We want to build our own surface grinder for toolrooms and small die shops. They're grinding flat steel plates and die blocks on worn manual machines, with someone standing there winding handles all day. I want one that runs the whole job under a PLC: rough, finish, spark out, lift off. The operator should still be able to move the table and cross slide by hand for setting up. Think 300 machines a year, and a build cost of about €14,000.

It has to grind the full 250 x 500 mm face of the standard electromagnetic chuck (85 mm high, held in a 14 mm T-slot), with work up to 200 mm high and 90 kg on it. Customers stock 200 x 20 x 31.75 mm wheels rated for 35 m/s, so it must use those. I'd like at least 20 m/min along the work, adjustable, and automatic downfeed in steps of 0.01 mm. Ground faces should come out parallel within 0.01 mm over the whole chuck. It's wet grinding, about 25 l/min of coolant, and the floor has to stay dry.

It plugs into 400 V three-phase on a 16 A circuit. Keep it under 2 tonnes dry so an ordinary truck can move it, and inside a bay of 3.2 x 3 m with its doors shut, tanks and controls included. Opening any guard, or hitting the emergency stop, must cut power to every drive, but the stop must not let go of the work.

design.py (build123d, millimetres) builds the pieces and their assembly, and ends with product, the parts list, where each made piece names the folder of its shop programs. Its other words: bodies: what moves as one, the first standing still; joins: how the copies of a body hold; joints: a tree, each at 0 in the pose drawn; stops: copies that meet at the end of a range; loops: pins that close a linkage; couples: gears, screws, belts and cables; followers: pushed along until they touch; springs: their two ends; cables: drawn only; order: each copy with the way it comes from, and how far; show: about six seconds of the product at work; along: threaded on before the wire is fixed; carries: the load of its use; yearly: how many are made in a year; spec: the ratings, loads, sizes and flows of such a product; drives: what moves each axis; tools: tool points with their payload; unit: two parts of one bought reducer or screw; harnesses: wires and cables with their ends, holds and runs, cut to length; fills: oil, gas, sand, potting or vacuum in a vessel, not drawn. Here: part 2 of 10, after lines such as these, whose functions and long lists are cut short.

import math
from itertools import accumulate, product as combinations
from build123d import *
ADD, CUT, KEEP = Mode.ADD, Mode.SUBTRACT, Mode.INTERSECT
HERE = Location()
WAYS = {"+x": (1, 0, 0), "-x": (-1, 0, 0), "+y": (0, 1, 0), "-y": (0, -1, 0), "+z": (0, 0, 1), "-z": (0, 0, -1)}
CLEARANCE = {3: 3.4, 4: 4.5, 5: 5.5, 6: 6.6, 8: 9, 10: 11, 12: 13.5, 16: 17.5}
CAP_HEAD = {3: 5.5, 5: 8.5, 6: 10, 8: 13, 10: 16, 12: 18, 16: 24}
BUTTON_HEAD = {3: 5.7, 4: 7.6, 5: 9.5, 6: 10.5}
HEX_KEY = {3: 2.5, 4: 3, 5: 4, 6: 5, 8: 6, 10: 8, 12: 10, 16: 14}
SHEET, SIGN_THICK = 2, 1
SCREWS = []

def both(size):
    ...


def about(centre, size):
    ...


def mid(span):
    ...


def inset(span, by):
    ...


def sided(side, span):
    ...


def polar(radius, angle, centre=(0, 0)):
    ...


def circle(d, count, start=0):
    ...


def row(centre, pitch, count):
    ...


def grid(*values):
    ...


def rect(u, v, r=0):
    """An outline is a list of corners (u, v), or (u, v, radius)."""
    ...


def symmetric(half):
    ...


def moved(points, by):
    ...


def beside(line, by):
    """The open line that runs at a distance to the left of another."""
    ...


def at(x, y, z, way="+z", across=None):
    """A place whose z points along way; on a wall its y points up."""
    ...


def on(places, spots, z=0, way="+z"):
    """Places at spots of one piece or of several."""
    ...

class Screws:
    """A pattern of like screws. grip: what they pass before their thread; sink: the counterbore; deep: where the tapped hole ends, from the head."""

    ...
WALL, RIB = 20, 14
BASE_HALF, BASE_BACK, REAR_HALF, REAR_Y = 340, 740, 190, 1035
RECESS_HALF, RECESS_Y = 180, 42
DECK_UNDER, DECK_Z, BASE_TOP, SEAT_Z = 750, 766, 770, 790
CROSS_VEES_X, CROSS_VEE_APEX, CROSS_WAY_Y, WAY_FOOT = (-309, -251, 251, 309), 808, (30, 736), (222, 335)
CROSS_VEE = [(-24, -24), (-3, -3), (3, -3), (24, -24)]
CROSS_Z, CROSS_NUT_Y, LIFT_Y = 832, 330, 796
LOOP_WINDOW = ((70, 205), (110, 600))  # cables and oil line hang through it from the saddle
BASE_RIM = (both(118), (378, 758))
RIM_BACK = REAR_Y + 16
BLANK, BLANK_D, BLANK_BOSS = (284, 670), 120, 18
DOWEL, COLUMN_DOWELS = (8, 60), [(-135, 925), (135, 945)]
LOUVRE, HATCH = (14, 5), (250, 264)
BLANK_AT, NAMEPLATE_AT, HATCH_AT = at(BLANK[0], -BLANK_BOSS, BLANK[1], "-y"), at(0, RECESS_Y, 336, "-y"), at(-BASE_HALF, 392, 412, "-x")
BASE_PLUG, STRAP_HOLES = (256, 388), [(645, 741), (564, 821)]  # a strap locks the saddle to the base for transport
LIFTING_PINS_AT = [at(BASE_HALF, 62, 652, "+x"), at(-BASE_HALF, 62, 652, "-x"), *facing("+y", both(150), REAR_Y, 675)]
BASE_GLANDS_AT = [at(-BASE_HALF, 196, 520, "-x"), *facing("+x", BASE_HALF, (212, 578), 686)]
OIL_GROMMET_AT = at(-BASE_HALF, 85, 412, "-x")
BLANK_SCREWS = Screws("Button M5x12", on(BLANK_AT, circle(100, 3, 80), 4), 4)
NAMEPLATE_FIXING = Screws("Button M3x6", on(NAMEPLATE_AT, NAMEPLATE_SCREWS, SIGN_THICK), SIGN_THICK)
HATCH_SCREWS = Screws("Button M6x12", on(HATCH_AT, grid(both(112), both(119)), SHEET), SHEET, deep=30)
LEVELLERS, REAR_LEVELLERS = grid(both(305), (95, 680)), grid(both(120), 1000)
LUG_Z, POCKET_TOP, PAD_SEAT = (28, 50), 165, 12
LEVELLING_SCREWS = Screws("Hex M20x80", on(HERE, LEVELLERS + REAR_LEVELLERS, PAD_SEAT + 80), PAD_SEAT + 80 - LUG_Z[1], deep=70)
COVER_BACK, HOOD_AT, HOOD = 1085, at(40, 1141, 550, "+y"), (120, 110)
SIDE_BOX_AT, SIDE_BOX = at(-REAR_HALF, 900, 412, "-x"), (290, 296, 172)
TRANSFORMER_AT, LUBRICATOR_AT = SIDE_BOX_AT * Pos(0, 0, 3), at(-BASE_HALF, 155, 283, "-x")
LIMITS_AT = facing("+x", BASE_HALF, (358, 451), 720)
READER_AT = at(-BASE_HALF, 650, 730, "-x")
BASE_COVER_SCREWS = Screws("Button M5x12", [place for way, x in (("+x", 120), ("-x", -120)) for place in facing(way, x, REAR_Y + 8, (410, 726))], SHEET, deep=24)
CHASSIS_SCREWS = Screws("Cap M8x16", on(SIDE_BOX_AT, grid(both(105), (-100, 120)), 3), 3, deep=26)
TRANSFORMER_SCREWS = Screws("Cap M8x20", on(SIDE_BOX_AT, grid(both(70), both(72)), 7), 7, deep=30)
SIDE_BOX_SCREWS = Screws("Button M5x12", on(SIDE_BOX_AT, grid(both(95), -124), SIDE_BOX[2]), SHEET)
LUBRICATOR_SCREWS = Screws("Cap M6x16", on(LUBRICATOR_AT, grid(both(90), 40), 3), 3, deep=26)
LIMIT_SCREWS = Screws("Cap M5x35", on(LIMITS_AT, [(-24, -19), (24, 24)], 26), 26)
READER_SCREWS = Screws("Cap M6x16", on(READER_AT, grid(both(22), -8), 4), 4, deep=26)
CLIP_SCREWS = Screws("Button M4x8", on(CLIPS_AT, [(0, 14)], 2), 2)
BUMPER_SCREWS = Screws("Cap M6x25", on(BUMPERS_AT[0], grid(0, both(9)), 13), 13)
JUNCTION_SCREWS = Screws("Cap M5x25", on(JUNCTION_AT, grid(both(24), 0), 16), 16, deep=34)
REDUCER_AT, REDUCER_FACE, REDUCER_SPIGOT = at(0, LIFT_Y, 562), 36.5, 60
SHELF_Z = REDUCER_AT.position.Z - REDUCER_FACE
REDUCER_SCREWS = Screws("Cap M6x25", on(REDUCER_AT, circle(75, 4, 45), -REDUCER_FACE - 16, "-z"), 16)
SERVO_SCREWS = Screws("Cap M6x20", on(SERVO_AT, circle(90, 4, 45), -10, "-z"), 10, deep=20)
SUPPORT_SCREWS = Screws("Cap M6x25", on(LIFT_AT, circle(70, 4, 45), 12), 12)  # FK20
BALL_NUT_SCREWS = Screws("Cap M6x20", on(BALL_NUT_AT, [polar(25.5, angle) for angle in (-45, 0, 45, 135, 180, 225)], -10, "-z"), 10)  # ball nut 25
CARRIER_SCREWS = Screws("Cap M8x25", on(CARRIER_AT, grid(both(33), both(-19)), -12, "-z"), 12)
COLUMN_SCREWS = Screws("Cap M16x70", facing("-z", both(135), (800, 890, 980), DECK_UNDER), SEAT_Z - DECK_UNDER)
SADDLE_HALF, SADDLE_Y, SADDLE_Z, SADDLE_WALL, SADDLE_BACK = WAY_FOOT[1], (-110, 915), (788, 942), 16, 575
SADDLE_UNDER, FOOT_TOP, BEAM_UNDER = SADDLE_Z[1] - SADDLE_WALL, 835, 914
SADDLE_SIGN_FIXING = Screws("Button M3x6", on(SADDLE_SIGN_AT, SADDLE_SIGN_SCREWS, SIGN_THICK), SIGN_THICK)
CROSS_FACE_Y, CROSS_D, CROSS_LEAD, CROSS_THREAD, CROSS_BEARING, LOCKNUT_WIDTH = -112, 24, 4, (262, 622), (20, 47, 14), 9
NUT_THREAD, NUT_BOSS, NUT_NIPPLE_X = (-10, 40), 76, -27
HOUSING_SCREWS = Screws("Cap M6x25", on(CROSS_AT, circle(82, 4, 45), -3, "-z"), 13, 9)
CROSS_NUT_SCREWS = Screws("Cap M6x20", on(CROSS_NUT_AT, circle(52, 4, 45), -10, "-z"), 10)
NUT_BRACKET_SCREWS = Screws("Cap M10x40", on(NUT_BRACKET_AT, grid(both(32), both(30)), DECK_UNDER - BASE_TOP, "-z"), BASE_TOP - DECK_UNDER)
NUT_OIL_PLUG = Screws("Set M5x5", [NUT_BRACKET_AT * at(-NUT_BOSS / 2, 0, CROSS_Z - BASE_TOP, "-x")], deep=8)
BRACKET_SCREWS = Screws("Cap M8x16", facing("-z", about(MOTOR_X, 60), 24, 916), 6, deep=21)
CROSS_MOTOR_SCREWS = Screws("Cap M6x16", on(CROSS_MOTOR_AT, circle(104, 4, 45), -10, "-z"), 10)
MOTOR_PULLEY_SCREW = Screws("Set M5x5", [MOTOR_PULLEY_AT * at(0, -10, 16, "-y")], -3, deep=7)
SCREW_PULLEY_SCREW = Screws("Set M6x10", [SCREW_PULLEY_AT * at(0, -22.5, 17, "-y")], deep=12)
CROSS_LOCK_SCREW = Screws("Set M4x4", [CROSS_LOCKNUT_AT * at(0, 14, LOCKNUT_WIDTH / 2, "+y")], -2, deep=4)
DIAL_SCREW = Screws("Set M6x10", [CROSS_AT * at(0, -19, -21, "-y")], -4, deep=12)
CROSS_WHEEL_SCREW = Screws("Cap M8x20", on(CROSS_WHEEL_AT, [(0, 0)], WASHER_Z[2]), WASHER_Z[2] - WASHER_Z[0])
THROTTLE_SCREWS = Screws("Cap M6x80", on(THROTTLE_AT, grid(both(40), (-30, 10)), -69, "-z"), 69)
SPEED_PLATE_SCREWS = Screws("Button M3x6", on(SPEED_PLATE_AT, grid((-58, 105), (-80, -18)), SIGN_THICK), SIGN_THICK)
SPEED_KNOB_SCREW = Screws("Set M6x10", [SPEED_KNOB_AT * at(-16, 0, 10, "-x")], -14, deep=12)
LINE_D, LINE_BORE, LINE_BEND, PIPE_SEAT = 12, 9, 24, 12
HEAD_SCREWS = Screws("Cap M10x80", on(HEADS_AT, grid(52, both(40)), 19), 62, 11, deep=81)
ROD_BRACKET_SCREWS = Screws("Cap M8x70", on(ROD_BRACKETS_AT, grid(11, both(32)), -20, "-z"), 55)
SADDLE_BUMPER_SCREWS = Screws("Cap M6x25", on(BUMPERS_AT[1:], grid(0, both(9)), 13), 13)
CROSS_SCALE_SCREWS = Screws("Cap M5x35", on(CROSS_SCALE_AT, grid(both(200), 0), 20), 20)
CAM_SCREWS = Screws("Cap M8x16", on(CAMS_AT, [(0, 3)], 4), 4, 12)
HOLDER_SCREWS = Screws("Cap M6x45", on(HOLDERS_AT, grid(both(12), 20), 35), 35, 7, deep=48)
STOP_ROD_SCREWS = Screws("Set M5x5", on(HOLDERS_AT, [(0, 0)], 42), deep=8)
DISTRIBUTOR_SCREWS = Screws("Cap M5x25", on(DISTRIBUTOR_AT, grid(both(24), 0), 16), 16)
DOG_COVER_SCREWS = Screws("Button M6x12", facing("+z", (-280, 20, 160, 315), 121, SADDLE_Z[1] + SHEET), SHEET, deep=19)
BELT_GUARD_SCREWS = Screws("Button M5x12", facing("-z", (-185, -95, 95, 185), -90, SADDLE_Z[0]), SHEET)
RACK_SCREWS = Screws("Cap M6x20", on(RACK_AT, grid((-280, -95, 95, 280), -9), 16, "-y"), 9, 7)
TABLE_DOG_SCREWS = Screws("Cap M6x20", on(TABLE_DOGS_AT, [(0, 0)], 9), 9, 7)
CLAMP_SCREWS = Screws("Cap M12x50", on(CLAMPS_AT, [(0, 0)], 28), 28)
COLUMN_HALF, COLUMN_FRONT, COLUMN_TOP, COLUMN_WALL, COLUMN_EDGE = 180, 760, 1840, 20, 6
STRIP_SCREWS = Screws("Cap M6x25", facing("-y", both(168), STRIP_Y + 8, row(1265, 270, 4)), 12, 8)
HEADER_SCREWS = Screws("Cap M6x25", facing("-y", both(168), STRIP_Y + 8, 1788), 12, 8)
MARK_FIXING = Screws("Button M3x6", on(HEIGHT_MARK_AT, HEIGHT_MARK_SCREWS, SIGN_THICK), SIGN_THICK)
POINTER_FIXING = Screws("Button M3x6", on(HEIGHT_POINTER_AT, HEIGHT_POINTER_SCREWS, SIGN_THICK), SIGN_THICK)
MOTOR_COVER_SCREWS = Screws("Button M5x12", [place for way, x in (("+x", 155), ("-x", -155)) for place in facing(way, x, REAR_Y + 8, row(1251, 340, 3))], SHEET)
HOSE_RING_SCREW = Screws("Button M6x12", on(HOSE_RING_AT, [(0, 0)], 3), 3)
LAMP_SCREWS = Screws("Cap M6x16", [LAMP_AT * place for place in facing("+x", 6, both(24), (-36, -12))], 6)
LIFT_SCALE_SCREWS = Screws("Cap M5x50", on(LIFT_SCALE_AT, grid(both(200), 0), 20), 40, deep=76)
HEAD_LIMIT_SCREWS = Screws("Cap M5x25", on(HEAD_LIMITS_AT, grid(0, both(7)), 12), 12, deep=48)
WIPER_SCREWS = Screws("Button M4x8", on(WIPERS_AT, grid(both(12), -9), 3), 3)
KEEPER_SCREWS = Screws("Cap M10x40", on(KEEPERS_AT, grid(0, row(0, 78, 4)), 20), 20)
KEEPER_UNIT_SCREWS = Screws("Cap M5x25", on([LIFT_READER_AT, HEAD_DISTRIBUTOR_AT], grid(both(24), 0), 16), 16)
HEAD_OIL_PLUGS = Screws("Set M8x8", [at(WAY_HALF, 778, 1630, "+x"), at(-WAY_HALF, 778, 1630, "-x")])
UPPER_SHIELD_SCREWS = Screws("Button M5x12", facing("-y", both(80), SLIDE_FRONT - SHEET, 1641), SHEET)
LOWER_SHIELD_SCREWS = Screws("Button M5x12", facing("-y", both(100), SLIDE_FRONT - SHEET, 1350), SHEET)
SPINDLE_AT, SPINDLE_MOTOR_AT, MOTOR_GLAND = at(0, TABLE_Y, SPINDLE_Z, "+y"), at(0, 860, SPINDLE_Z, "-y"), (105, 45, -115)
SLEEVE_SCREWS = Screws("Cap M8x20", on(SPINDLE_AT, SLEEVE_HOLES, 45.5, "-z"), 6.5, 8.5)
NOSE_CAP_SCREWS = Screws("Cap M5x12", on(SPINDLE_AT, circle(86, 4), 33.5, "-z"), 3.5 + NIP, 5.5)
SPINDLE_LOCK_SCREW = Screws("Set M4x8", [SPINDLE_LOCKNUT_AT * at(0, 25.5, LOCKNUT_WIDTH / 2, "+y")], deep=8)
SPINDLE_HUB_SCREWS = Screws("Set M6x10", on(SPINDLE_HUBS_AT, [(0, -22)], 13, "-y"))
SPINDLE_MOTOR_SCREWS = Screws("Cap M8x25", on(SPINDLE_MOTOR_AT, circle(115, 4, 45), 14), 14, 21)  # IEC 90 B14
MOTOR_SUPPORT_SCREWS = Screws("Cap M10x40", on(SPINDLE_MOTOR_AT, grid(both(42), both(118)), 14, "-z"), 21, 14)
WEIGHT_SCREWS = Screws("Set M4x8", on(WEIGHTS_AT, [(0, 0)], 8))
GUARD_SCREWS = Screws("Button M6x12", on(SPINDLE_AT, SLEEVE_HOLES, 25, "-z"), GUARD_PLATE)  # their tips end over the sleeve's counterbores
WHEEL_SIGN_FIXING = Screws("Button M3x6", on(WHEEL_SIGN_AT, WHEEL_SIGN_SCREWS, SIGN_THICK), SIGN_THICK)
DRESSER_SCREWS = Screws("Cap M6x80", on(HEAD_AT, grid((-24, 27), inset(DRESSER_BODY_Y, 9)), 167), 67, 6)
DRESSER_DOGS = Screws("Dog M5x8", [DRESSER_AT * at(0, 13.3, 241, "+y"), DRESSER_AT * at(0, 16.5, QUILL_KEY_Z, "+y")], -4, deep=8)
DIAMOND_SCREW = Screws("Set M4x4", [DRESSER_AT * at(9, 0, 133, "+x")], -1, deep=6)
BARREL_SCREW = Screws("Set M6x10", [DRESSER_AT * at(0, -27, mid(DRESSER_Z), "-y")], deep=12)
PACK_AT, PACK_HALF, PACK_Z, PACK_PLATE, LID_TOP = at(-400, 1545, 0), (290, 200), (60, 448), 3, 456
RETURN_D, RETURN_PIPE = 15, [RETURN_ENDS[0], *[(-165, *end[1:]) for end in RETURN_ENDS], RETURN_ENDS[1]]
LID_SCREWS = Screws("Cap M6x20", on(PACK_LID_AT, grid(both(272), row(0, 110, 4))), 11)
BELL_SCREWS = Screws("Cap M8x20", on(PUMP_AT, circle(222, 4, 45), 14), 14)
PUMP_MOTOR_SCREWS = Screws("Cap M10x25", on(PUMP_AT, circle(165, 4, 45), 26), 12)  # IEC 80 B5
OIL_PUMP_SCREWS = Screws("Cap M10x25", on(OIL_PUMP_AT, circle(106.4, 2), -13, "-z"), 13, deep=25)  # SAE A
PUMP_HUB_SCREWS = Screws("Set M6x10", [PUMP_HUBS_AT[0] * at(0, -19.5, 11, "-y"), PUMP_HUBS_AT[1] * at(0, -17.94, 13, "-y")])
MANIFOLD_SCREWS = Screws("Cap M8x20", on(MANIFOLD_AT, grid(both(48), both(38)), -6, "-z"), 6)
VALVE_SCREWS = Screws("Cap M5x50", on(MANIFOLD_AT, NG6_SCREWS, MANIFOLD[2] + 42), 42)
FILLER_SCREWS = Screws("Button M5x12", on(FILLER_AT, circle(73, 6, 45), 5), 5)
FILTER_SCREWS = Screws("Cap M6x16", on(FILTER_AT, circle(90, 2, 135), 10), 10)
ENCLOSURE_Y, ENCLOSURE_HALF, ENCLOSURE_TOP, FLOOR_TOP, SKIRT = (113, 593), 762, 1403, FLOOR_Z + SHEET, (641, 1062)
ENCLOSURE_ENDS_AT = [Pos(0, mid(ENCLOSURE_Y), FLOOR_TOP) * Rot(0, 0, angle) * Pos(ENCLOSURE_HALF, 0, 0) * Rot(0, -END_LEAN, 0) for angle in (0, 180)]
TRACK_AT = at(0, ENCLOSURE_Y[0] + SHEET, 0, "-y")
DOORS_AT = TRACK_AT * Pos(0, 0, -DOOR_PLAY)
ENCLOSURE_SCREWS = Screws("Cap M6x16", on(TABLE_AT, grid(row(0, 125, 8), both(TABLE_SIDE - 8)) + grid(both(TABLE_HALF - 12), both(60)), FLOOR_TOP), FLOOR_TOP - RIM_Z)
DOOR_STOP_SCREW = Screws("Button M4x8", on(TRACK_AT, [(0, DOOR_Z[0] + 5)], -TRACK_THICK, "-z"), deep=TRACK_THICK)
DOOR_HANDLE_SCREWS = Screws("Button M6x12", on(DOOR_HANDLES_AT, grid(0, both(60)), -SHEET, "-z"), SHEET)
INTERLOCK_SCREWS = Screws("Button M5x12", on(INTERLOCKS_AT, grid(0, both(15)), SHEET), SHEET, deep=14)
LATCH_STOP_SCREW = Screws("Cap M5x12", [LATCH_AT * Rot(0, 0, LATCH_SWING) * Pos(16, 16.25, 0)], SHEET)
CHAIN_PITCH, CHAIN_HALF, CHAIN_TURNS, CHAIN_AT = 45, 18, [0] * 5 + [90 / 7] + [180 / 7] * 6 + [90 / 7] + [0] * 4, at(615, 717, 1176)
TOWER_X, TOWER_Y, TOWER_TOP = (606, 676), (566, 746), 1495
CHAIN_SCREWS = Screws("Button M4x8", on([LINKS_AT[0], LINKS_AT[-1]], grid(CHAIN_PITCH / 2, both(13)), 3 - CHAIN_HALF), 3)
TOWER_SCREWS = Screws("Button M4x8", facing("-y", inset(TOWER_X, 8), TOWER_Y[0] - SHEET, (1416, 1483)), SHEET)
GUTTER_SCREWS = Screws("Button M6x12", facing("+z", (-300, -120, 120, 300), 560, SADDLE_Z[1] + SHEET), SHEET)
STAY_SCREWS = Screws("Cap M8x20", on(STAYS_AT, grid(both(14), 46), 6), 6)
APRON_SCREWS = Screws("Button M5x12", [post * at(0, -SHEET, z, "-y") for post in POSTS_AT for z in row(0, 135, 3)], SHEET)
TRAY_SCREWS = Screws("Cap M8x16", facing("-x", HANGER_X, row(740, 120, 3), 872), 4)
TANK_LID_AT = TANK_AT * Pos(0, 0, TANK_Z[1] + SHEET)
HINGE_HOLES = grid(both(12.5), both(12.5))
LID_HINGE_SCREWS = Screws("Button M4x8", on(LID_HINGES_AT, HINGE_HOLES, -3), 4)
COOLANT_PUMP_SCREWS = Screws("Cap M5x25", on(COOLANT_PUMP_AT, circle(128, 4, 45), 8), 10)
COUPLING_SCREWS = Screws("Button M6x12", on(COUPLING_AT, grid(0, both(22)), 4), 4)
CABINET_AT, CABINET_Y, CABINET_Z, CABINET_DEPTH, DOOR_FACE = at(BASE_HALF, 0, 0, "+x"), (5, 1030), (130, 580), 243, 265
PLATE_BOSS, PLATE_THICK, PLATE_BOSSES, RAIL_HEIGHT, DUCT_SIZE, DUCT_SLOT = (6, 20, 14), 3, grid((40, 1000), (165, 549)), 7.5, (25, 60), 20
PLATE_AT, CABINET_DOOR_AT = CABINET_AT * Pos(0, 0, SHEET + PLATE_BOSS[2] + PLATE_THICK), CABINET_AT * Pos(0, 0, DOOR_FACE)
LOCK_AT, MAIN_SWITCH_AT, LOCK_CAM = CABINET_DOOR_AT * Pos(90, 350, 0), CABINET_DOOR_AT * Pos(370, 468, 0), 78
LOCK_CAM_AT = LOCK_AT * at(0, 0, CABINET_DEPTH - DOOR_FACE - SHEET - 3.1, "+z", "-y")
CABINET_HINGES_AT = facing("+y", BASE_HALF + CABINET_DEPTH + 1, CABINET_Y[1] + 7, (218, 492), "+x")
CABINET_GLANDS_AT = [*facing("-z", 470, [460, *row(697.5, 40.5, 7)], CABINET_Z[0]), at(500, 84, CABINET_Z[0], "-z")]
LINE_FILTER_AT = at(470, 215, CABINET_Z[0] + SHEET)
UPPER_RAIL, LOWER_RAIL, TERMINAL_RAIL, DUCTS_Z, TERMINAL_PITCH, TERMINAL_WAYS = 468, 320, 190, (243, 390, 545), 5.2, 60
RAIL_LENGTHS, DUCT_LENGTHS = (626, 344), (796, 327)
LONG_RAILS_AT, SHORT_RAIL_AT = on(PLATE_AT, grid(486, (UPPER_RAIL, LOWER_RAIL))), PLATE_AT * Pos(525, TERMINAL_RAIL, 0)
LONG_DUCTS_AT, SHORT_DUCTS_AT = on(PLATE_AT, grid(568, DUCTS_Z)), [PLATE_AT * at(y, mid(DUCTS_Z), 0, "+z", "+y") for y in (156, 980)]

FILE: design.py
# Switchgear on the rails: where it stands, and its width, height and depth
RAIL_GEAR = {
    "PLC": (grid(231, UPPER_RAIL), (118, 100, 79)),
    "Common terminals": (grid(303, UPPER_RAIL), (4 * TERMINAL_PITCH, 48, 40)),
    "Isolator": (grid(370, UPPER_RAIL), (46, 68, 70)),
    "Relay": (grid(row(478, 21.5, 6), UPPER_RAIL) + grid((761, 783), LOWER_RAIL) + [(331, UPPER_RAIL), (739, LOWER_RAIL)], (20, 76, 66)),
    "Motor breaker": (grid(row(641, 46, 4), UPPER_RAIL), (45, 97, 84)),
    "Solid state relay": (grid((748, 770), UPPER_RAIL), (21, 96, 90)),
    "Miniature breaker": (grid(row(211, 18, 4), LOWER_RAIL) + grid(790, UPPER_RAIL), (17.6, 84, 70)),  # the fifth, of the lamp
    "Contactor": (grid(row(460, 46.5, 9), LOWER_RAIL), (45, 76, 80)),
    "Timer": (grid(698, LOWER_RAIL), (48, 82, 96)),
    "Terminal row": (grid(525, TERMINAL_RAIL), (TERMINAL_WAYS * TERMINAL_PITCH, 44, 40)),
}
GEAR_AT = {name: on(PLATE_AT, spots, RAIL_HEIGHT) for name, (spots, _) in RAIL_GEAR.items()}
AUXILIARY, AUXILIARY_CATCH = (11, 44, 36), symmetric([(5, 0), (5, 1.5), (5.5, 1.5), (5, 3)])
AUXILIARIES_AT = [GEAR_AT["Contactor"][k] * Pos(x, 0, RAIL_GEAR["Contactor"][1][2]) for k, x in ((0, 5.5), (2, 5.5), (3, 16.5), (4, 5.5), (5, -16.5), (5, 16.5))]
SUPPLY_AT, DRIVE_AT, RESISTOR_AT, CONTROL_TRANSFORMER_AT, CONTROLLER_AT, EARTH_BAR_AT = on(PLATE_AT, [(89, 478), (80, 280), (124, 285), (884, 468), (878, 315), (890, 196)])
EARTH_WAYS, EARTH_ROW = row(0, 12, 8), 7
CABINET_SCREWS = Screws("Cap M10x25", on(CABINET_AT, [(200, 200), (712, 200), (712, 520)], SHEET), SHEET)
# An angle under the roof carries the arm's pivot, and is bolted through the cabinet's back to the base
DOUBLER_THICK, DOUBLER_BEND, DOUBLER_Y, DOUBLER_LEG = 10, 16, (CABINET_Y[0] + 2 * SHEET, 280), (60, 490)
DOUBLER_SCREWS = Screws("Cap M10x40", on(CABINET_AT, grid((185, 255), 520), SHEET + DOUBLER_THICK), SHEET + DOUBLER_THICK)
PLATE_SCREWS = Screws("Button M6x12", on(PLATE_AT, PLATE_BOSSES), PLATE_THICK)
RAIL_SCREWS = Screws("Button M4x8", on(LONG_RAILS_AT, grid(both(RAIL_LENGTHS[0] / 2 - 8), 0), 1) + on(SHORT_RAIL_AT, grid(both(RAIL_LENGTHS[1] / 2 - 8), 0), 1), 1)
DUCT_SCREWS = Screws("Button M4x8", on(LONG_DUCTS_AT, grid(both(DUCT_LENGTHS[0] / 2 - 30), 0), 2) + on(SHORT_DUCTS_AT, grid(both(DUCT_LENGTHS[1] / 2 - 30), 0), 2), 2)
SUPPLY_SCREWS = Screws("Button M4x8", on(SUPPLY_AT, grid(0, both(68)), 2), 2)
RESISTOR_SCREWS = Screws("Button M4x8", on(RESISTOR_AT, grid(0, both(90)), 2), 2)
CONTROLLER_SCREWS = Screws("Button M4x8", on(CONTROLLER_AT, [(-58, -50), (58, 50)], 2), 2)
DRIVE_SCREWS = Screws("Button M5x12", on(DRIVE_AT, grid(0, both(88)), 3), 3)
EARTH_BAR_SCREWS = Screws("Button M5x12", on(EARTH_BAR_AT, grid(both(52), 0), 6), 6)
CONTROL_TRANSFORMER_SCREWS = Screws("Button M6x12", on(CONTROL_TRANSFORMER_AT, grid(both(62), both(52)), 3), 3)
LINE_FILTER_SCREWS = Screws("Button M5x12", on(LINE_FILTER_AT, grid(0, both(56)), 3), 3 + SHEET)
CABINET_HINGE_SCREWS = Screws("Button M4x8", on(CABINET_HINGES_AT, HINGE_HOLES, -3), 4)
MAIN_SWITCH_SCREWS = Screws("Button M4x8", on(MAIN_SWITCH_AT, [(-24, -24), (24, 24)], -SHEET, "-z"), SHEET, deep=9.5)
LOCK_SCREWS = Screws("Button M4x8", on(LOCK_AT, grid(0, both(38)), -SHEET, "-z"), SHEET, deep=9.5)
LOCK_CAM_SCREW = Screws("Button M4x8", on(LOCK_CAM_AT, [(0, 0)], -1, "-z"), 1)

# Arm. A drag screw runs in a groove of each hollow pivot, between two stop pins
ARM_LENGTH, ARM_Z, ARM_WALL, ARM_SWING, CONSOLE_SWING = 512, (93, 143), 3, (-50, 0), (-30, 40)
ARM_AT, ARM_NOSE = Pos(512, 125, CABINET_Z[1]) * Rot(0, 0, -27), [(28, 50), (50, 28), (50, -28), (28, -50)]
POST_D, PIVOT_D, PIVOT_BORE, PIVOT_GROOVE, PIVOT_FLANGE, STOP_PIN, STOP_GAP = 100, 70, 44, (60, 9), 10, (5, 10), 12.4
CONSOLE_POST_AT, ARM_GROOVES, CONSOLE_GROOVE = ARM_AT * Pos(ARM_LENGTH, 0, 230), (42, 70), -66
ARM_ENDS_AT = [ARM_AT * Rot(0, 0, 180), ARM_AT * Pos(ARM_LENGTH, 0, 0)]
CAP_LUGS_AT = [end * Rot(0, 0, angle) * at(sum(ARM_NOSE[0]) / math.sqrt(2), 0, mid(ARM_Z), "+x") for end in ARM_ENDS_AT for angle in both(45)]
ARM_PINS_AT = [ARM_AT * Rot(0, 0, 180 + angle) * at(24.5, 0, ARM_GROOVES[0], "+x") for angle in inset(ARM_SWING, -STOP_GAP)]
CONSOLE_PINS_AT = [CONSOLE_POST_AT * Rot(0, 0, -angle) * at(24.5, 0, CONSOLE_GROOVE, "+x") for angle in inset(CONSOLE_SWING, -STOP_GAP)]
ARM_GROMMET_AT = ARM_ENDS_AT[0] * at(ARM_NOSE[1][0] + SHEET + 0.2, 0, mid(ARM_Z), "+x")
PIVOT_SCREWS = Screws("Cap M8x20", on(ARM_AT, circle(86, 4, 45), -SHEET - DOUBLER_THICK, "-z"), SHEET + DOUBLER_THICK, deep=22)
ARM_DRAG_SCREWS = Screws("Cap M8x25", [ARM_AT * at(-PIVOT_GROOVE[0] / 2 - 25, 0, z, "-x") for z in ARM_GROOVES], deep=25)
CONSOLE_DRAG_SCREW = Screws("Cap M8x25", [CONSOLE_POST_AT * at(PIVOT_GROOVE[0] / 2 + 25, 0, CONSOLE_GROOVE, "+x")], deep=25)
ARM_CAP_SCREWS = Screws("Button M4x8", on(CAP_LUGS_AT, grid(0, both(14)), SHEET + 0.2), SHEET + 0.2)

# A switch and a ball detent look up through the pivot's flange at the post. A groove in the post leaves the switch open until the console, however
# it is swivelled, is 25 clear of all the table's ways
ARM_CLEAR, ARM_PARKED, POST_TRACK, POST_GROOVE, SWITCH_BEARING, DETENT_BEARING, DETENT_BALL = -38, -47.5, 42, (16, 6), 90, 270, 6
GROOVE_ARC = (SWITCH_BEARING, SWITCH_BEARING - ARM_CLEAR - math.degrees(POST_GROOVE[0] / 2 / POST_TRACK))
ARM_SWITCH_XY, DETENT_XY, GROOVE_RADIUS = polar(POST_TRACK, SWITCH_BEARING), polar(POST_TRACK, DETENT_BEARING), POST_TRACK - 2
ARM_SWITCH_AT, ARM_SWITCH_NUT_AT = [ARM_AT * Pos(*ARM_SWITCH_XY, z) for z in (PIVOT_FLANGE - 46, -SHEET - DOUBLER_THICK - 4)]
DETENT_AT = ARM_AT * Pos(*DETENT_XY, PIVOT_FLANGE - DETENT_BALL / 2)

# Console
CONSOLE_AT, CONSOLE_HALF, DESK_SLOPE, DESK_LENGTH, FACE_LEAN, FACE_LENGTH = CONSOLE_POST_AT * Rot(0, 0, 3), 208, 29.5, 306, 10, 208
DESK_FRONT, CONSOLE_BACK, CORD_HOLE = (-175, 60), 195, (-90, -80)
DESK_BACK = polar(DESK_LENGTH, DESK_SLOPE, DESK_FRONT)
FACE_TOP = polar(FACE_LENGTH, 90 - FACE_LEAN, DESK_BACK)
CONSOLE_LINE = [(DESK_FRONT[0], 0), (58, 0), (CONSOLE_BACK, 128), (CONSOLE_BACK, FACE_TOP[1]), FACE_TOP, DESK_BACK, DESK_FRONT]
PANEL_AT, FACE_AT = CONSOLE_AT * Pos(0, *DESK_FRONT) * Rot(DESK_SLOPE, 0, 0) * Pos(0, 0, SHEET), CONSOLE_AT * Pos(0, *DESK_BACK) * Rot(90 - FACE_LEAN, 0, 0)
TOUCH_AT, READOUT_AT, PAPER_CLIP_AT = PANEL_AT * Pos(0, 192, 0), FACE_AT * Pos(-51, 101, 0), FACE_AT * Pos(152, 174, 0)
CONSOLE_HANDLE_AT, CONSOLE_HATCH_AT, PENDANT_AT = [CONSOLE_AT * place for place in (at(0, DESK_FRONT[0], 29, "-y"), at(0, CONSOLE_BACK, 285, "+y"), at(CONSOLE_HALF, 152, 271, "+x"))]
BUTTONS = grid((-162, -122, -68, -13, 43, 100), 52) + grid((-168, -128), 180)
SELECTORS, SINGLES, PANEL_HOLE = [(-165, 120), (-146, 234), (124, 120), (126, 180), (166, 180)], [(165, 52), (-126, 120), (128, 234), (166, 120)], 22.5
BUTTONS_AT, SELECTORS_AT = on(PANEL_AT, BUTTONS), on(PANEL_AT, SELECTORS)
STOP_BUTTON_AT, POTENTIOMETER_AT, BUZZER_AT, PANEL_PLUG_AT = on(PANEL_AT, SINGLES)
PANEL_SCREWS = Screws("Button M4x8", on(PANEL_AT, grid(row(0, 194, 3), (18, 285)) + grid(both(194), 151.5)), SHEET)
TOUCH_SCREWS = Screws("Button M4x8", on(TOUCH_AT, grid(both(94), both(60)), -SHEET, "-z"), SHEET, deep=9.5)
READOUT_SCREWS = Screws("Button M4x8", on(READOUT_AT, grid(both(130), both(70)), -SHEET, "-z"), SHEET)
PAPER_CLIP_SCREWS = Screws("Button M4x8", on(PAPER_CLIP_AT, grid(both(36), 0), 1.5), 1.5)
CONSOLE_HANDLE_SCREWS = Screws("Button M5x12", on(CONSOLE_HANDLE_AT, grid(both(142), 0), 5), 5 + SHEET)
CONSOLE_HATCH_SCREWS = Screws("Button M4x8", on(CONSOLE_HATCH_AT, grid(both(170), both(113)), SHEET), SHEET)
PENDANT_SCREWS = Screws("Button M4x8", on(PENDANT_AT, grid(both(10), 120), 3), 3)
WELD_NUTS_AT = [place for screws in (LINE_FILTER_SCREWS, CONSOLE_HANDLE_SCREWS, COOLANT_PUMP_SCREWS) for place in on(screws.places, [(0, 0)], -screws.grip, "-z")]

# What holds cables and hoses: tie mounts that are screwed on, and in the wet enclosure bridges that are welded on. Their x lies along the cable
RISER_D, RISER = 56, (75, 950)  # cored through the base's seat and the column's foot
INNER_REAR, INNER_COLUMN = REAR_HALF - WALL, COLUMN_HALF - COLUMN_WALL
GLANDS_AT = [*CABINET_GLANDS_AT, *BASE_GLANDS_AT, LIMITS_AT[0] * at(-32, -3, 16, "-x"), LIMITS_AT[1] * at(32, -3, 16, "+x"), SPINDLE_MOTOR_AT * at(*MOTOR_GLAND, "+y")]
EARTH_STUDS_AT = [at(500, CABINET_Y[1] - SHEET, 200, "-y"), CABINET_DOOR_AT * at(960, 330, -SHEET, "-z"), *on(CONSOLE_AT, grid(90, (20, -10, -40)), SHEET), at(470, CABINET_Y[1] - SHEET, 175, "-y")]
TIES = {
    "Base": {
        "motor riser": at(INNER_REAR, 975, 400, "-x", "+z"), "servo riser": at(INNER_REAR, 900, 400, "-x", "+z"), "transformer": at(0, REAR_Y - WALL, 215, "-y", "-x"),
        "oil riser": at(60, 700, DECK_UNDER, "-z", "+y"), "saddle loop": at(175, 262, 440, "+z", "+y"), "switch riser": at(BASE_HALF - WALL, 400, 330, "-x", "+z"),
        "lamp riser": at(REAR_HALF, 950, 620, "+x", "+z"), "coolant riser": at(REAR_HALF, 1000, 480, "+x", "+z"),
        "right scale": at(REAR_HALF, 830, 715, "+x", "-y"), "left scale": at(-REAR_HALF, 960, 735, "-x", "+y"),
    },
    "Saddle": {
        "saddle": at(175, 280, BEAM_UNDER, "-z", "-y"), "sensors": at(30, 175, SADDLE_UNDER, "-z", "-x"), "way oil": at(45, 460, BEAM_UNDER, "-z", "-x"),
        "left way oil": at(-60, 460, BEAM_UNDER, "-z", "-x"), "saddle side": at(SADDLE_HALF, 690, 905, "+x", "+y"),
    },
    "Column": {
        "motor loop": at(-INNER_COLUMN, 975, 1400, "+x", "+z"), "low limit": at(-INNER_COLUMN, 905, 1000, "+x", "+z"), "high limit": at(-INNER_COLUMN, 905, 1580, "+x", "+z"),
        "limit riser": at(-INNER_COLUMN, 905, 1290, "+x", "+z"), "oil loop": at(-INNER_COLUMN, 935, 1500, "+x", "+z"),
        "scale loop": at(INNER_COLUMN, 950, 1290, "-x", "+z"), "scale riser": at(INNER_COLUMN, 1005, 1200, "-x", "-z"),
        "column side": at(COLUMN_HALF, 940, 1000, "+x", "+z"), "guard loop": at(COLUMN_HALF, 790, 1450, "+x", "+z"), "coolant loop": at(COLUMN_HALF, 990, 1240, "+x", "+z"),
    },
    "Chain bracket": {"chain": at(585, CHAIN_AT.position.Y, CHAIN_AT.position.Z - CHAIN_HALF)},
    "Oil tank lid": {"oil tank": at(-420, 1390, LID_TOP, "+z", "+y")},
    "Pump deck": {"coolant tank": TANK_LID_AT * at(120, 230, 0, "+z", "-x")},
    "Cabinet body": {"servo": at(390, 330, CABINET_Z[0], "-z", "+y")},
}
TIES_AT = {name: place for places in TIES.values() for name, place in places.items()}
BRIDGES_AT = {
    "tower": at(mid(TOWER_X), ENCLOSURE_Y[1] - SHEET, 1320, "-y", "-z"), "end wall": ENCLOSURE_ENDS_AT[0] * at(-SHEET, 0, 270, "-x"),
    "door loop": TRACK_AT * at(660, 1310, 0, "-z", "-y"), "door": DOORS_AT * at(333, 1325, -SHEET, "-z", "+y"), "console": CONSOLE_AT * at(45, CONSOLE_BACK - SHEET, 165, "-y", "+z"),
}
TIE_SCREWS = {host: Screws("Button M4x8", on(list(places.values()), [(-12, 0)], 2), 2) for host, places in TIES.items()}


# Features. Each adds to, cuts from or trims the piece that is being built. Across x a section is drawn in (y, z), across y in (x, z).
SECTION_PLANES = {"x": Plane.YZ, "y": Plane.XZ, "z": Plane.XY}


def section_plane(axis, level):
    return SECTION_PLANES[axis].offset(-level if axis == "y" else level)


def outline(points, plane=Plane.XY):
    with BuildSketch(plane) as sketch:
        Polygon(*[corner[:2] for corner in points], align=None)
        for radius in sorted({corner[2] for corner in points if corner[2:] and corner[2]}):
            rounded = [corner[:2] for corner in points if corner[2:] == (radius,)]
            fillet([vertex for vertex in sketch.vertices() if any(math.dist((vertex.X, vertex.Y), corner) < 1e-4 for corner in rounded)], radius)
    return sketch.sketch


def prism(axis, points, span, mode=ADD):
    extrude(outline(points, section_plane(axis, min(span))), abs(span[1] - span[0]), dir=WAYS["+" + axis], mode=mode)


def block(x, y, z, mode=ADD, r=0):
    prism("z", rect(x, y, r), z, mode)


def pattern(axis, span, spots, mode, shape, *sizes, **more):
    with BuildSketch(section_plane(axis, min(span))) as sketch:
        with Locations(*(spots if isinstance(spots, list) else [spots])):
            shape(*sizes, **more)
    extrude(sketch.sketch, abs(span[1] - span[0]), dir=WAYS["+" + axis], mode=mode)


def rod(axis, d, span, spots=(0, 0), mode=ADD):
    pattern(axis, span, spots, mode, Circle, d / 2)


def bore(axis, d, span, spots=(0, 0)):
    rod(axis, d, span, spots, CUT)


def bars(axis, size, span, spots=(0, 0), mode=ADD, r=0):
    pattern(axis, span, spots, mode, *((RectangleRounded, *size, r) if r else (Rectangle, *size)))


def slots(axis, size, span, spots=(0, 0), mode=CUT):
    pattern(axis, span, spots, mode, SlotOverall, max(size), min(size), rotation=90 * (size[1] > size[0]))


def hexagon(flats, span, mode=ADD, axis="z", spots=(0, 0)):
    pattern(axis, span, spots, mode, RegularPolygon, flats / 2, 6, major_radius=False)


def turned(points, mode=ADD):
    """A half section of (radius, z), revolved about z."""
    revolve(outline(points, Plane.XZ), Axis.Z, mode=mode)


def stepped(start, *steps, hole=0, ends=(0, 0), mode=ADD):
    """A shaft along z from start, in steps of (diameter, end); ends: its two chamfers."""
    levels = [start, *[end for _, end in steps]]
    skin = [(d / 2, z) for (d, end), begin in zip(steps, levels) for z in (begin, end)]
    (r0, z0), (r1, z1) = skin[0], skin[-1]
    first = [(r0 - ends[0], z0), (r0, z0 + ends[0])] if ends[0] else skin[:1]
    last = [(r1, z1 - ends[1]), (r1 - ends[1], z1)] if ends[1] else skin[-1:]
    turned([(hole / 2, z0), *first, *skin[1:-1], *last, (hole / 2, z1)], mode)


def folded(axis, line, span, thickness=SHEET, radius=None, mode=ADD):
    """A bent sheet that lies to the left of a line; radius: inside its bends."""
    radius = radius or thickness
    turns = [(b[0] - a[0]) * (c[1] - b[1]) > (b[1] - a[1]) * (c[0] - b[0]) for a, b, c in zip(line, line[1:], line[2:])]
    skins = [[(*corner, r) for corner, r in zip(skin, [0, *[radius + thickness * (left == outer) for left in turns], 0])] for skin, outer in ((line, True), (beside(line, thickness), False))]
    prism(axis, skins[0] + skins[1][::-1], span, mode)


def bent(points, d, hole, radius, mode=ADD):
    """A tube or rod through the corners of its centre line."""
    with BuildLine() as path:
        FilletPolyline(*points, radius=radius)
    with BuildSketch(Plane(points[0], z_dir=Vector(points[1]) - Vector(points[0]))) as section:
        Circle(d / 2)
        if hole:
            Circle(hole / 2, mode=CUT)
    sweep(section.sketch, path.wire(), mode=mode)


def holes(place=HERE, clear=(), tap=()):
    """The holes of screw patterns in a piece that stands at place."""
    cuts = [cut for screws in clear for cut in screws.clear()] + [cut for screws in tap for cut in screws.tap()]
    add([Solid.make_cylinder(d / 2, high - low, Plane(place.inverse() * screw * Pos(0, 0, low))) for screw, d, (low, high) in cuts], mode=CUT)


def copies(piece, places):
    return [place * piece for place in places]

def screws_of(name):
    patterns = [screws for screws in SCREWS if screws.name == name]
    return copies(make_screw(patterns[0].kind, patterns[0].d, patterns[0].length), [place for screws in patterns for place in screws.places])


def make_screw(kind, d, length):
    with BuildPart() as piece:
        if kind == "Dog":
            stepped(-length, (2.8, 2 - length), (d, 0))
        else:
            stepped(-length, (d, 0), ends=(min(0.12 * d, 0.6), 0))
        if kind == "Cap":
            stepped(0, (CAP_HEAD[d], d), ends=(0, 0.1 * d))
            hexagon(HEX_KEY[d], (0.45 * d, d), CUT)
        if kind == "Button":
            r = BUTTON_HEAD[d] / 2
            turned([(0, 0), (r, 0), (r, 0.2 * d, 0.2 * d), (0.45 * r, 0.55 * d), (0, 0.55 * d)])
            hexagon(0.6 * d, (0.2 * d, d), CUT)
        if kind == "Hex":
            hexagon(1.5 * d, (0, 0.625 * d))
        if kind in ("Set", "Dog"):
            hexagon(d / 2, (-0.4 * min(length, 1.5 * d), 0), CUT)
    return piece.part


def make_ring(hole, d, length, start=0):
    with BuildPart() as piece:
        stepped(start, (d, start + length), hole=hole)
    return piece.part


def make_sleeve(hole, d, span):
    with BuildPart() as piece:
        stepped(span[0], (d, span[1]), hole=hole)
    return piece.part


def make_nut(d, flats, height):
    with BuildPart() as piece:
        hexagon(flats, (0, height))
        stepped(0, (1.17 * flats, height), hole=d, ends=(0.08 * flats,) * 2, mode=KEEP)
    return piece.part


def make_flange_nut(d):
    with BuildPart() as piece:
        stepped(0, (2.5 * d + 3, 1))
        hexagon(2 * d - 2, (0, d - 1))
        bore("z", d, (0, d))
    return piece.part


def make_o_ring(hole, cord):
    with BuildPart() as piece:
        Torus((hole + cord) / 2, cord / 2)
    return piece.part


def make_spring_pin(d, length):
    with BuildPart() as piece:
        stepped(0, (d, length), hole=0.6 * d, ends=(0.4, 0.4))
    return piece.part


def make_key(width, height, length):
    with BuildPart() as piece:
        slots("y", (width, length), (0, height), (0, length / 2), ADD)
    return piece.part


def make_sign(size, screws):
    with BuildPart() as piece:
        bars("z", size, (0, SIGN_THICK), r=3)
        bore("z", CLEARANCE[3], (0, SIGN_THICK), screws)
    return piece.part


def make_bearing_ring(size, is_outer):
    with BuildPart() as piece:
        hole, outside, width = size
        race = (hole + outside) / 2
        stepped(0, (outside if is_outer else race - 0.2, width), hole=race if is_outer else hole, ends=(0.6, 0.6))
        stepped(width / 2 - 2 - 0.03 * is_outer, (race + 4 + 0.2 * is_outer, width / 2 + 2 + 0.03 * is_outer), hole=race - 2, mode=CUT if is_outer else ADD)
        for z in (0, width - 0.6):
            stepped(z, (race + (outside - hole) / 5, z + 0.6), hole=race - (outside - hole) / 5, mode=CUT)
    return piece.part


def make_locknut(d, outside):
    """KMK nut: a radial screw locks it on its thread."""
    with BuildPart() as piece:
        stepped(0, (outside, LOCKNUT_WIDTH), hole=d, ends=(1, 1))
        bore("z", 5, (0, LOCKNUT_WIDTH), circle(outside, 4, 45))
        bore("y", 4, (0, outside), (0, LOCKNUT_WIDTH / 2))
    return piece.part


def make_star_knob(size, d, length):
    with BuildPart() as piece:
        stepped(0, (d, length), (0.5 * size, length + 0.2 * size), (size, length + 0.6 * size), ends=(0.5, 0.08 * size))
        bore("z", 0.3 * size, (length, length + size), circle(1.1 * size, 6))
    return piece.part


def make_shoulder_screw(d, thread, shoulder, length):
    with BuildPart() as piece:
        stepped(-thread, (d, 0), (shoulder - 0.04, length), (1.6 * shoulder, length + 0.7 * shoulder), ends=(0.5, 0.5))
        hexagon(shoulder / 2, (length + 0.3 * shoulder, length + shoulder), CUT)
    return piece.part


def make_coupling_hub(d, hole, length, gap, screw_z, key=None):
    with BuildPart() as piece:
        stepped(0, (d, length + gap - 2), hole=hole)
        bore("z", d / 2, (length, length + gap))
        for angle in range(0, 360, 90):
            prism("z", [(0, 0), polar(d, angle + 35), polar(d, angle + 100)], (length, length + gap), CUT)
        bore("y", 6, (-d, 0), (0, screw_z))
        if key:
            block(both(key[0] / 2), (0, hole / 2 + key[1]), (0, length), CUT)
    return piece.part


def make_spider(d, gap):
    with BuildPart() as piece:
        stepped(0.2, (d - 1, gap - 0.2), hole=0.4 * d)
        for angle in range(0, 360, 45):
            prism("z", [polar(0.245 * d, angle + 9.9), polar(d, angle + 9.9), polar(d, angle + 35.1), polar(0.245 * d, angle + 35.1)], (0, gap), CUT)
    return piece.part


def shaft_seat(d):
    stepped(-30.1, (d + 4.2, -25.9), (d + 0.1, 6), mode=CUT)


def make_motor_shaft(d, length, key=None):
    with BuildPart() as piece:
        stepped(-30, (d + 4, -26), (d, length), ends=(0, 0.6))
        if key:
            slots("y", (key[0], length - 10), (0, d / 2 + key[1]), (0, length / 2 + 2), ADD)
    return piece.part


def make_pipe(points, d=LINE_D):
    with BuildPart() as piece:
        bent(points, d, d - (LINE_D - LINE_BORE), LINE_BEND)
    return piece.part


def base_plan(by=0):
    """The base's outline, or a line so far inside it."""
    half, rear, r = BASE_HALF - by, REAR_HALF - by, 8
    return symmetric([(RECESS_HALF - 20 + by / 2, RECESS_Y + by, r), (RECESS_HALF + by / 2, by, r), (half, by, r), (half, BASE_BACK - by, r), (rear, BASE_BACK - by, r), (rear, REAR_Y - by, r)])


def base_body():
    with BuildPart() as piece:
        prism("z", base_plan(), (0, DECK_Z))
        block(both(REAR_HALF), (BASE_BACK, REAR_Y), (DECK_UNDER, SEAT_Z), r=8)
        prism("z", base_plan(WALL), (LUG_Z[1], DECK_UNDER), CUT)
        prism("z", base_plan(55), (0, LUG_Z[1]), CUT)
        # Cross walls with core windows, and the shelf of the downfeed gear
        for y in (250, 620):
            prism("y", rect(both(BASE_HALF - 10), (LUG_Z[1], 440)), about(y, RIB))
            prism("y", rect(both(230), (130, 360), 50), about(y, RIB), CUT)
        block(both(REAR_HALF - 10), (BASE_BACK - 10, LIFT_Y + 60), (SHELF_Z - 16, SHELF_Z - 4))
        block(both(52), about(LIFT_Y, 104), (SHELF_Z - 4, SHELF_Z))
        bore("z", RISER_D, (DECK_UNDER, SEAT_Z), RISER)
        block(*LOOP_WINDOW, (DECK_UNDER, DECK_Z), CUT, 30)
        block(both(48), about(CROSS_NUT_Y, 96), (DECK_Z, BASE_TOP))
        for side in both(1):
            block(sided(side, WAY_FOOT), CROSS_WAY_Y, (DECK_Z, CROSS_VEE_APEX + CROSS_VEE[0][1]))
        for x in CROSS_VEES_X:
            prism("y", moved(CROSS_VEE, (x, CROSS_VEE_APEX)), CROSS_WAY_Y)
        # Pockets of the levelling screws, and room under their lugs for the pads
        for x, y in LEVELLERS:
            side = math.copysign(1, x)
            block(sided(side, (254, BASE_HALF - 10)), (y - 66, min(y + 66, BASE_BACK - 10)), (0, POCKET_TOP + RIB))
            for span in ((LUG_Z[1], POCKET_TOP), (-20, LUG_Z[0])):
                prism("x", rect(about(y, 92), span, 12), sided(side, (268, BASE_HALF)), CUT)
        for x, y in REAR_LEVELLERS:
            block(about(x, 112), (y - 51, REAR_Y - 10), (0, POCKET_TOP + RIB))
            for span in ((LUG_Z[1], POCKET_TOP), (-20, LUG_Z[0])):
                prism("y", rect(about(x, 84), span, 12), (y - 37, REAR_Y), CUT)
        # Fork passage, bosses, and the openings for hatch, servo and conduits
        prism("x", rect((230, 550), (-20, 26), 12), both(BASE_HALF), CUT)
        rod("y", BLANK_D - 8, (-BLANK_BOSS, 10), BLANK)
        for place in LIFTING_PINS_AT:
            with Locations(place * Pos(0, 0, -23)):
                Cylinder(28, 26)
        prism("y", rect(*BASE_RIM, 6), (REAR_Y, RIM_BACK))
        prism("y", rect(*[inset(span, 18) for span in BASE_RIM], 8), (REAR_Y - WALL, RIM_BACK), CUT)
        bars("x", (190, 200), (-BASE_HALF, WALL - BASE_HALF), tuple(HATCH_AT.position)[1:], CUT, 20)
        for side in both(1):
            bars("x", (150, 130), sided(side, (REAR_HALF - WALL, REAR_HALF)), (850, 125), CUT, 30)
    return piece.part


def make_base():
    with BuildPart() as piece:
        add(base_body())
        bore("z", 57.1, (DECK_UNDER, SEAT_Z), (0, LIFT_Y))
        bore("z", REDUCER_SPIGOT + 0.1, (SHELF_Z - 16, SHELF_Z), (0, LIFT_Y))
        bore("z", DOWEL[0], (DECK_UNDER, SEAT_Z), COLUMN_DOWELS)
        bore("z", 22, (DECK_UNDER, BASE_TOP), (NUT_NIPPLE_X, CROSS_NUT_Y))
        bore("y", 20, (0, WALL), BASE_PLUG)
        with Locations(*LIFTING_PINS_AT, *BASE_GLANDS_AT):
            Hole(10, 36)
        with Locations(OIL_GROMMET_AT):
            Hole(6, WALL)
        bore("x", 10, (BASE_HALF - 16, BASE_HALF), STRAP_HOLES[0])
        holes(clear=[COLUMN_SCREWS, REDUCER_SCREWS, NUT_BRACKET_SCREWS],
              tap=[LEVELLING_SCREWS, BLANK_SCREWS, NAMEPLATE_FIXING, HATCH_SCREWS, BASE_COVER_SCREWS, CHASSIS_SCREWS, TRANSFORMER_SCREWS, LUBRICATOR_SCREWS, LIMIT_SCREWS,
                   READER_SCREWS, CLIP_SCREWS, BUMPER_SCREWS, JUNCTION_SCREWS, SUPPORT_SCREWS, CABINET_SCREWS, DOUBLER_SCREWS, COUPLING_SCREWS, TIE_SCREWS["Base"]])
    return piece.part


def make_levelling_pad():
    with BuildPart() as piece:
        stepped(0, (64, PAD_SEAT + 3), ends=(0, 3))
        bore("z", 21, (PAD_SEAT, PAD_SEAT + 3))
    return piece.part


def make_lifting_pin():
    with BuildPart() as piece:
        stepped(-30, (20, -5), (16.4, 0), (36, 42), (24, 70), (36, 84), ends=(1.5, 1.5))
    return piece.part


def make_blanking_disc():
    with BuildPart() as piece:
        rod("z", BLANK_D, (0, 4))
        holes(BLANK_AT, [BLANK_SCREWS])
    return piece.part


def make_base_plug():
    with BuildPart() as piece:
        stepped(-WALL - 3, (21, -WALL), (19.9, 0), (27, 2), ends=(1, 1))
        bore("z", 17, (-WALL - 3, 0))
    return piece.part


def louvres(length, spots, top):
    """Hoods pressed out of a sheet whose outer face is at top; they open toward -y."""
    width, height = LOUVRE
    with BuildPart(mode=Mode.PRIVATE) as hood:
        prism("x", [(-width / 2, 0), (width / 2, 0), (-width / 2, height)], both(length / 2))
        prism("y", symmetric([(length / 2, 0), (length / 2 - height, height)]), both(width), KEEP)
    for level, mode in ((top, ADD), (top - SHEET, CUT)):
        with Locations(*on(HERE, spots, level)):
            add(hood.part, mode=mode)


def make_side_hatch():
    with BuildPart() as piece:
        bars("z", HATCH, (0, SHEET))
        louvres(80, grid(both(58), row(-22, 27, 7)), SHEET)
        holes(HATCH_AT, [HATCH_SCREWS])
    return piece.part


def pan(x, y, z, sides="xXyY", thickness=SHEET):
    """A sheet at z[0] whose sides are folded to z[1]; small letters name the low sides. The corners close above a notch."""
    corner, (face, rim) = 2 * thickness + 0.5, z
    flat = [(span[0] + corner * (axis in sides), span[1] - corner * (axis.upper() in sides)) for axis, span in (("x", x), ("y", y))]
    for axis, other, span, width in (("x", "y", x, flat[1]), ("y", "x", y, flat[0])):
        line = [(span[0], rim)] * (axis in sides) + [(span[0], face), (span[1], face)] + [(span[1], rim)] * (axis.upper() in sides)
        folded(other, line if rim > face else line[::-1], width, thickness)
    walls = sorted((face + math.copysign(corner, rim - face), rim))
    between = (x[0] + (thickness + 0.2) * ("x" in sides), x[1] - (thickness + 0.2) * ("X" in sides))
    for name, spans in (("x", ((x[0], x[0] + thickness), y)), ("X", ((x[1] - thickness, x[1]), y)), ("y", (between, (y[0], y[0] + thickness))), ("Y", (between, (y[1] - thickness, y[1])))):
        if name in sides:
            block(*spans, walls)


def make_base_cover():
    with BuildPart() as piece:
        pan(inset(BASE_RIM[0], -SHEET), inset(BASE_RIM[1], -SHEET - 1), (0, REAR_Y + 1 - COVER_BACK))
        bars("z", (HOOD[0] - 12, HOOD[1] - 12), (-SHEET, 0), (-HOOD_AT.position.X, HOOD_AT.position.Z), CUT, 5)
        holes(at(0, COVER_BACK, 0, "+y"), [BASE_COVER_SCREWS])
    return piece.part


def make_servo_hood():
    with BuildPart() as piece:
        pan(both(HOOD[0] / 2), both(HOOD[1] / 2), (0, COVER_BACK - HOOD_AT.position.Y))
    return piece.part


def make_side_chassis():
    with BuildPart() as piece:
        folded("x", [(-110, SIDE_BOX[2] - SHEET), (-145, SIDE_BOX[2] - SHEET), (-145, 0), (140, 0)], both(138), 3)
        bore("y", 32, (-145, -142), grid((-90, 0, 90), 85))
        holes(SIDE_BOX_AT, [CHASSIS_SCREWS, TRANSFORMER_SCREWS], [SIDE_BOX_SCREWS])
    return piece.part


def make_side_box():
    with BuildPart() as piece:
        pan(both(SIDE_BOX[0] / 2), both(SIDE_BOX[1] / 2), (SIDE_BOX[2], 1), "xXY")
        louvres(100, grid(0, row(-22, 27, 8)), SIDE_BOX[2])
        holes(SIDE_BOX_AT, [SIDE_BOX_SCREWS])
    return piece.part


def make_servo_transformer():
    with BuildPart() as piece:
        bars("z", (164, 168), (0, 4))
        bars("z", (180, 120), (4, 95))
        bars("z", (52, 76), (4, 125), grid(row(0, 60, 3), 0), r=10)
        bars("z", (150, 20), (95, 118), (0, -50))
        holes(TRANSFORMER_AT, [TRANSFORMER_SCREWS])
    return piece.part


def make_bumper():
    with BuildPart() as piece:
        prism("x", [(-62, 6), (-20, 6, 2), (-20, 0), (20, 0), (20, 19), (-62, 19)], both(12.5))
        bore("z", 6.6, (0, 13), grid(0, both(9)))
        bore("z", 11, (13, 19), grid(0, both(9)))
    return piece.part


def make_limit_switch():
    with BuildPart() as piece:
        bars("z", (64, 60), (0, 26), r=4)
        prism("z", symmetric([(17, -28), (17, 10), (11, 18), (11, 30)]), (26, 38))
        rod("x", 25, both(32), (-3, 16))
        bore("y", 10.1, (8, 30), (0, 24))
        for side in both(1):
            bore("x", 20, sided(side, (22, 32)), (-3, 16))
        holes(LIMITS_AT[0], [LIMIT_SCREWS])
    return piece.part


def make_limit_plunger():
    with BuildPart() as piece:
        rod("y", 10, (16, 46), (0, 24))
        rod("z", 12, about(24, 5), (0, 47))
    return piece.part


def make_scale_reader():
    with BuildPart() as piece:
        folded("x", [(58, 0), (-20, 0)][::-1], both(32), 4)
        block(both(32), (50, 68), (0, 17))
        holes(READER_AT, [READER_SCREWS])
    return piece.part


def make_lubricator():
    with BuildPart() as piece:
        prism("y", rect(both(80), (0, 125), 5), (0, 110))
        prism("y", rect(both(85), (0, 165), 8), (-8, 0))
        bars("z", (200, 30), (0, 3), (0, 40))
        holes(LUBRICATOR_AT, [LUBRICATOR_SCREWS])
        rod("y", 45, (-120, -8), (0, 75))
    return piece.part


def make_oil_reservoir():
    with BuildPart() as piece:
        prism("y", rect(both(78), (12, 150), 14), (-140, -8))
        prism("y", rect(both(75), (15, 147), 11), (-137, -8), CUT)
    return piece.part


def make_oil_alarm():
    with BuildPart() as piece:
        stepped(0, (34, 14), ends=(0, 2))
        slots("z", (12, 50), (0, 2), mode=ADD)
        bore("z", 4, (10, 14))
    return piece.part


def make_oil_gauge():
    with BuildPart() as piece:
        stepped(0, (44, 24), ends=(0, 1))
        bore("z", 38, (22, 24))
    return piece.part


def make_oil_timer():
    with BuildPart() as piece:
        bars("z", (70, 32), (0, 1), r=2)
        bars("z", (24, 12), (1, 2), grid(-18, both(7.5)))
    return piece.part


def make_oil_outlet():
    with BuildPart() as piece:
        hexagon(14, (0, 18))
        hexagon(12, (18, 36))
        bore("z", 4, (5, 36))
    return piece.part


def make_grommet(hole, seat, length):
    with BuildPart() as piece:
        stepped(-length, (seat, 0), (seat + 6, 3), hole=hole, ends=(0.5, 1))
    return piece.part


def make_cable_clip():
    with BuildPart() as piece:
        rod("x", 13, both(5), (0, 6.5))
        block(both(5), (0, 19), (0, 2))
        bore("x", 11, both(5), (0, 6.5))
        bore("z", 4.5, (0, 2), (0, 14))
    return piece.part
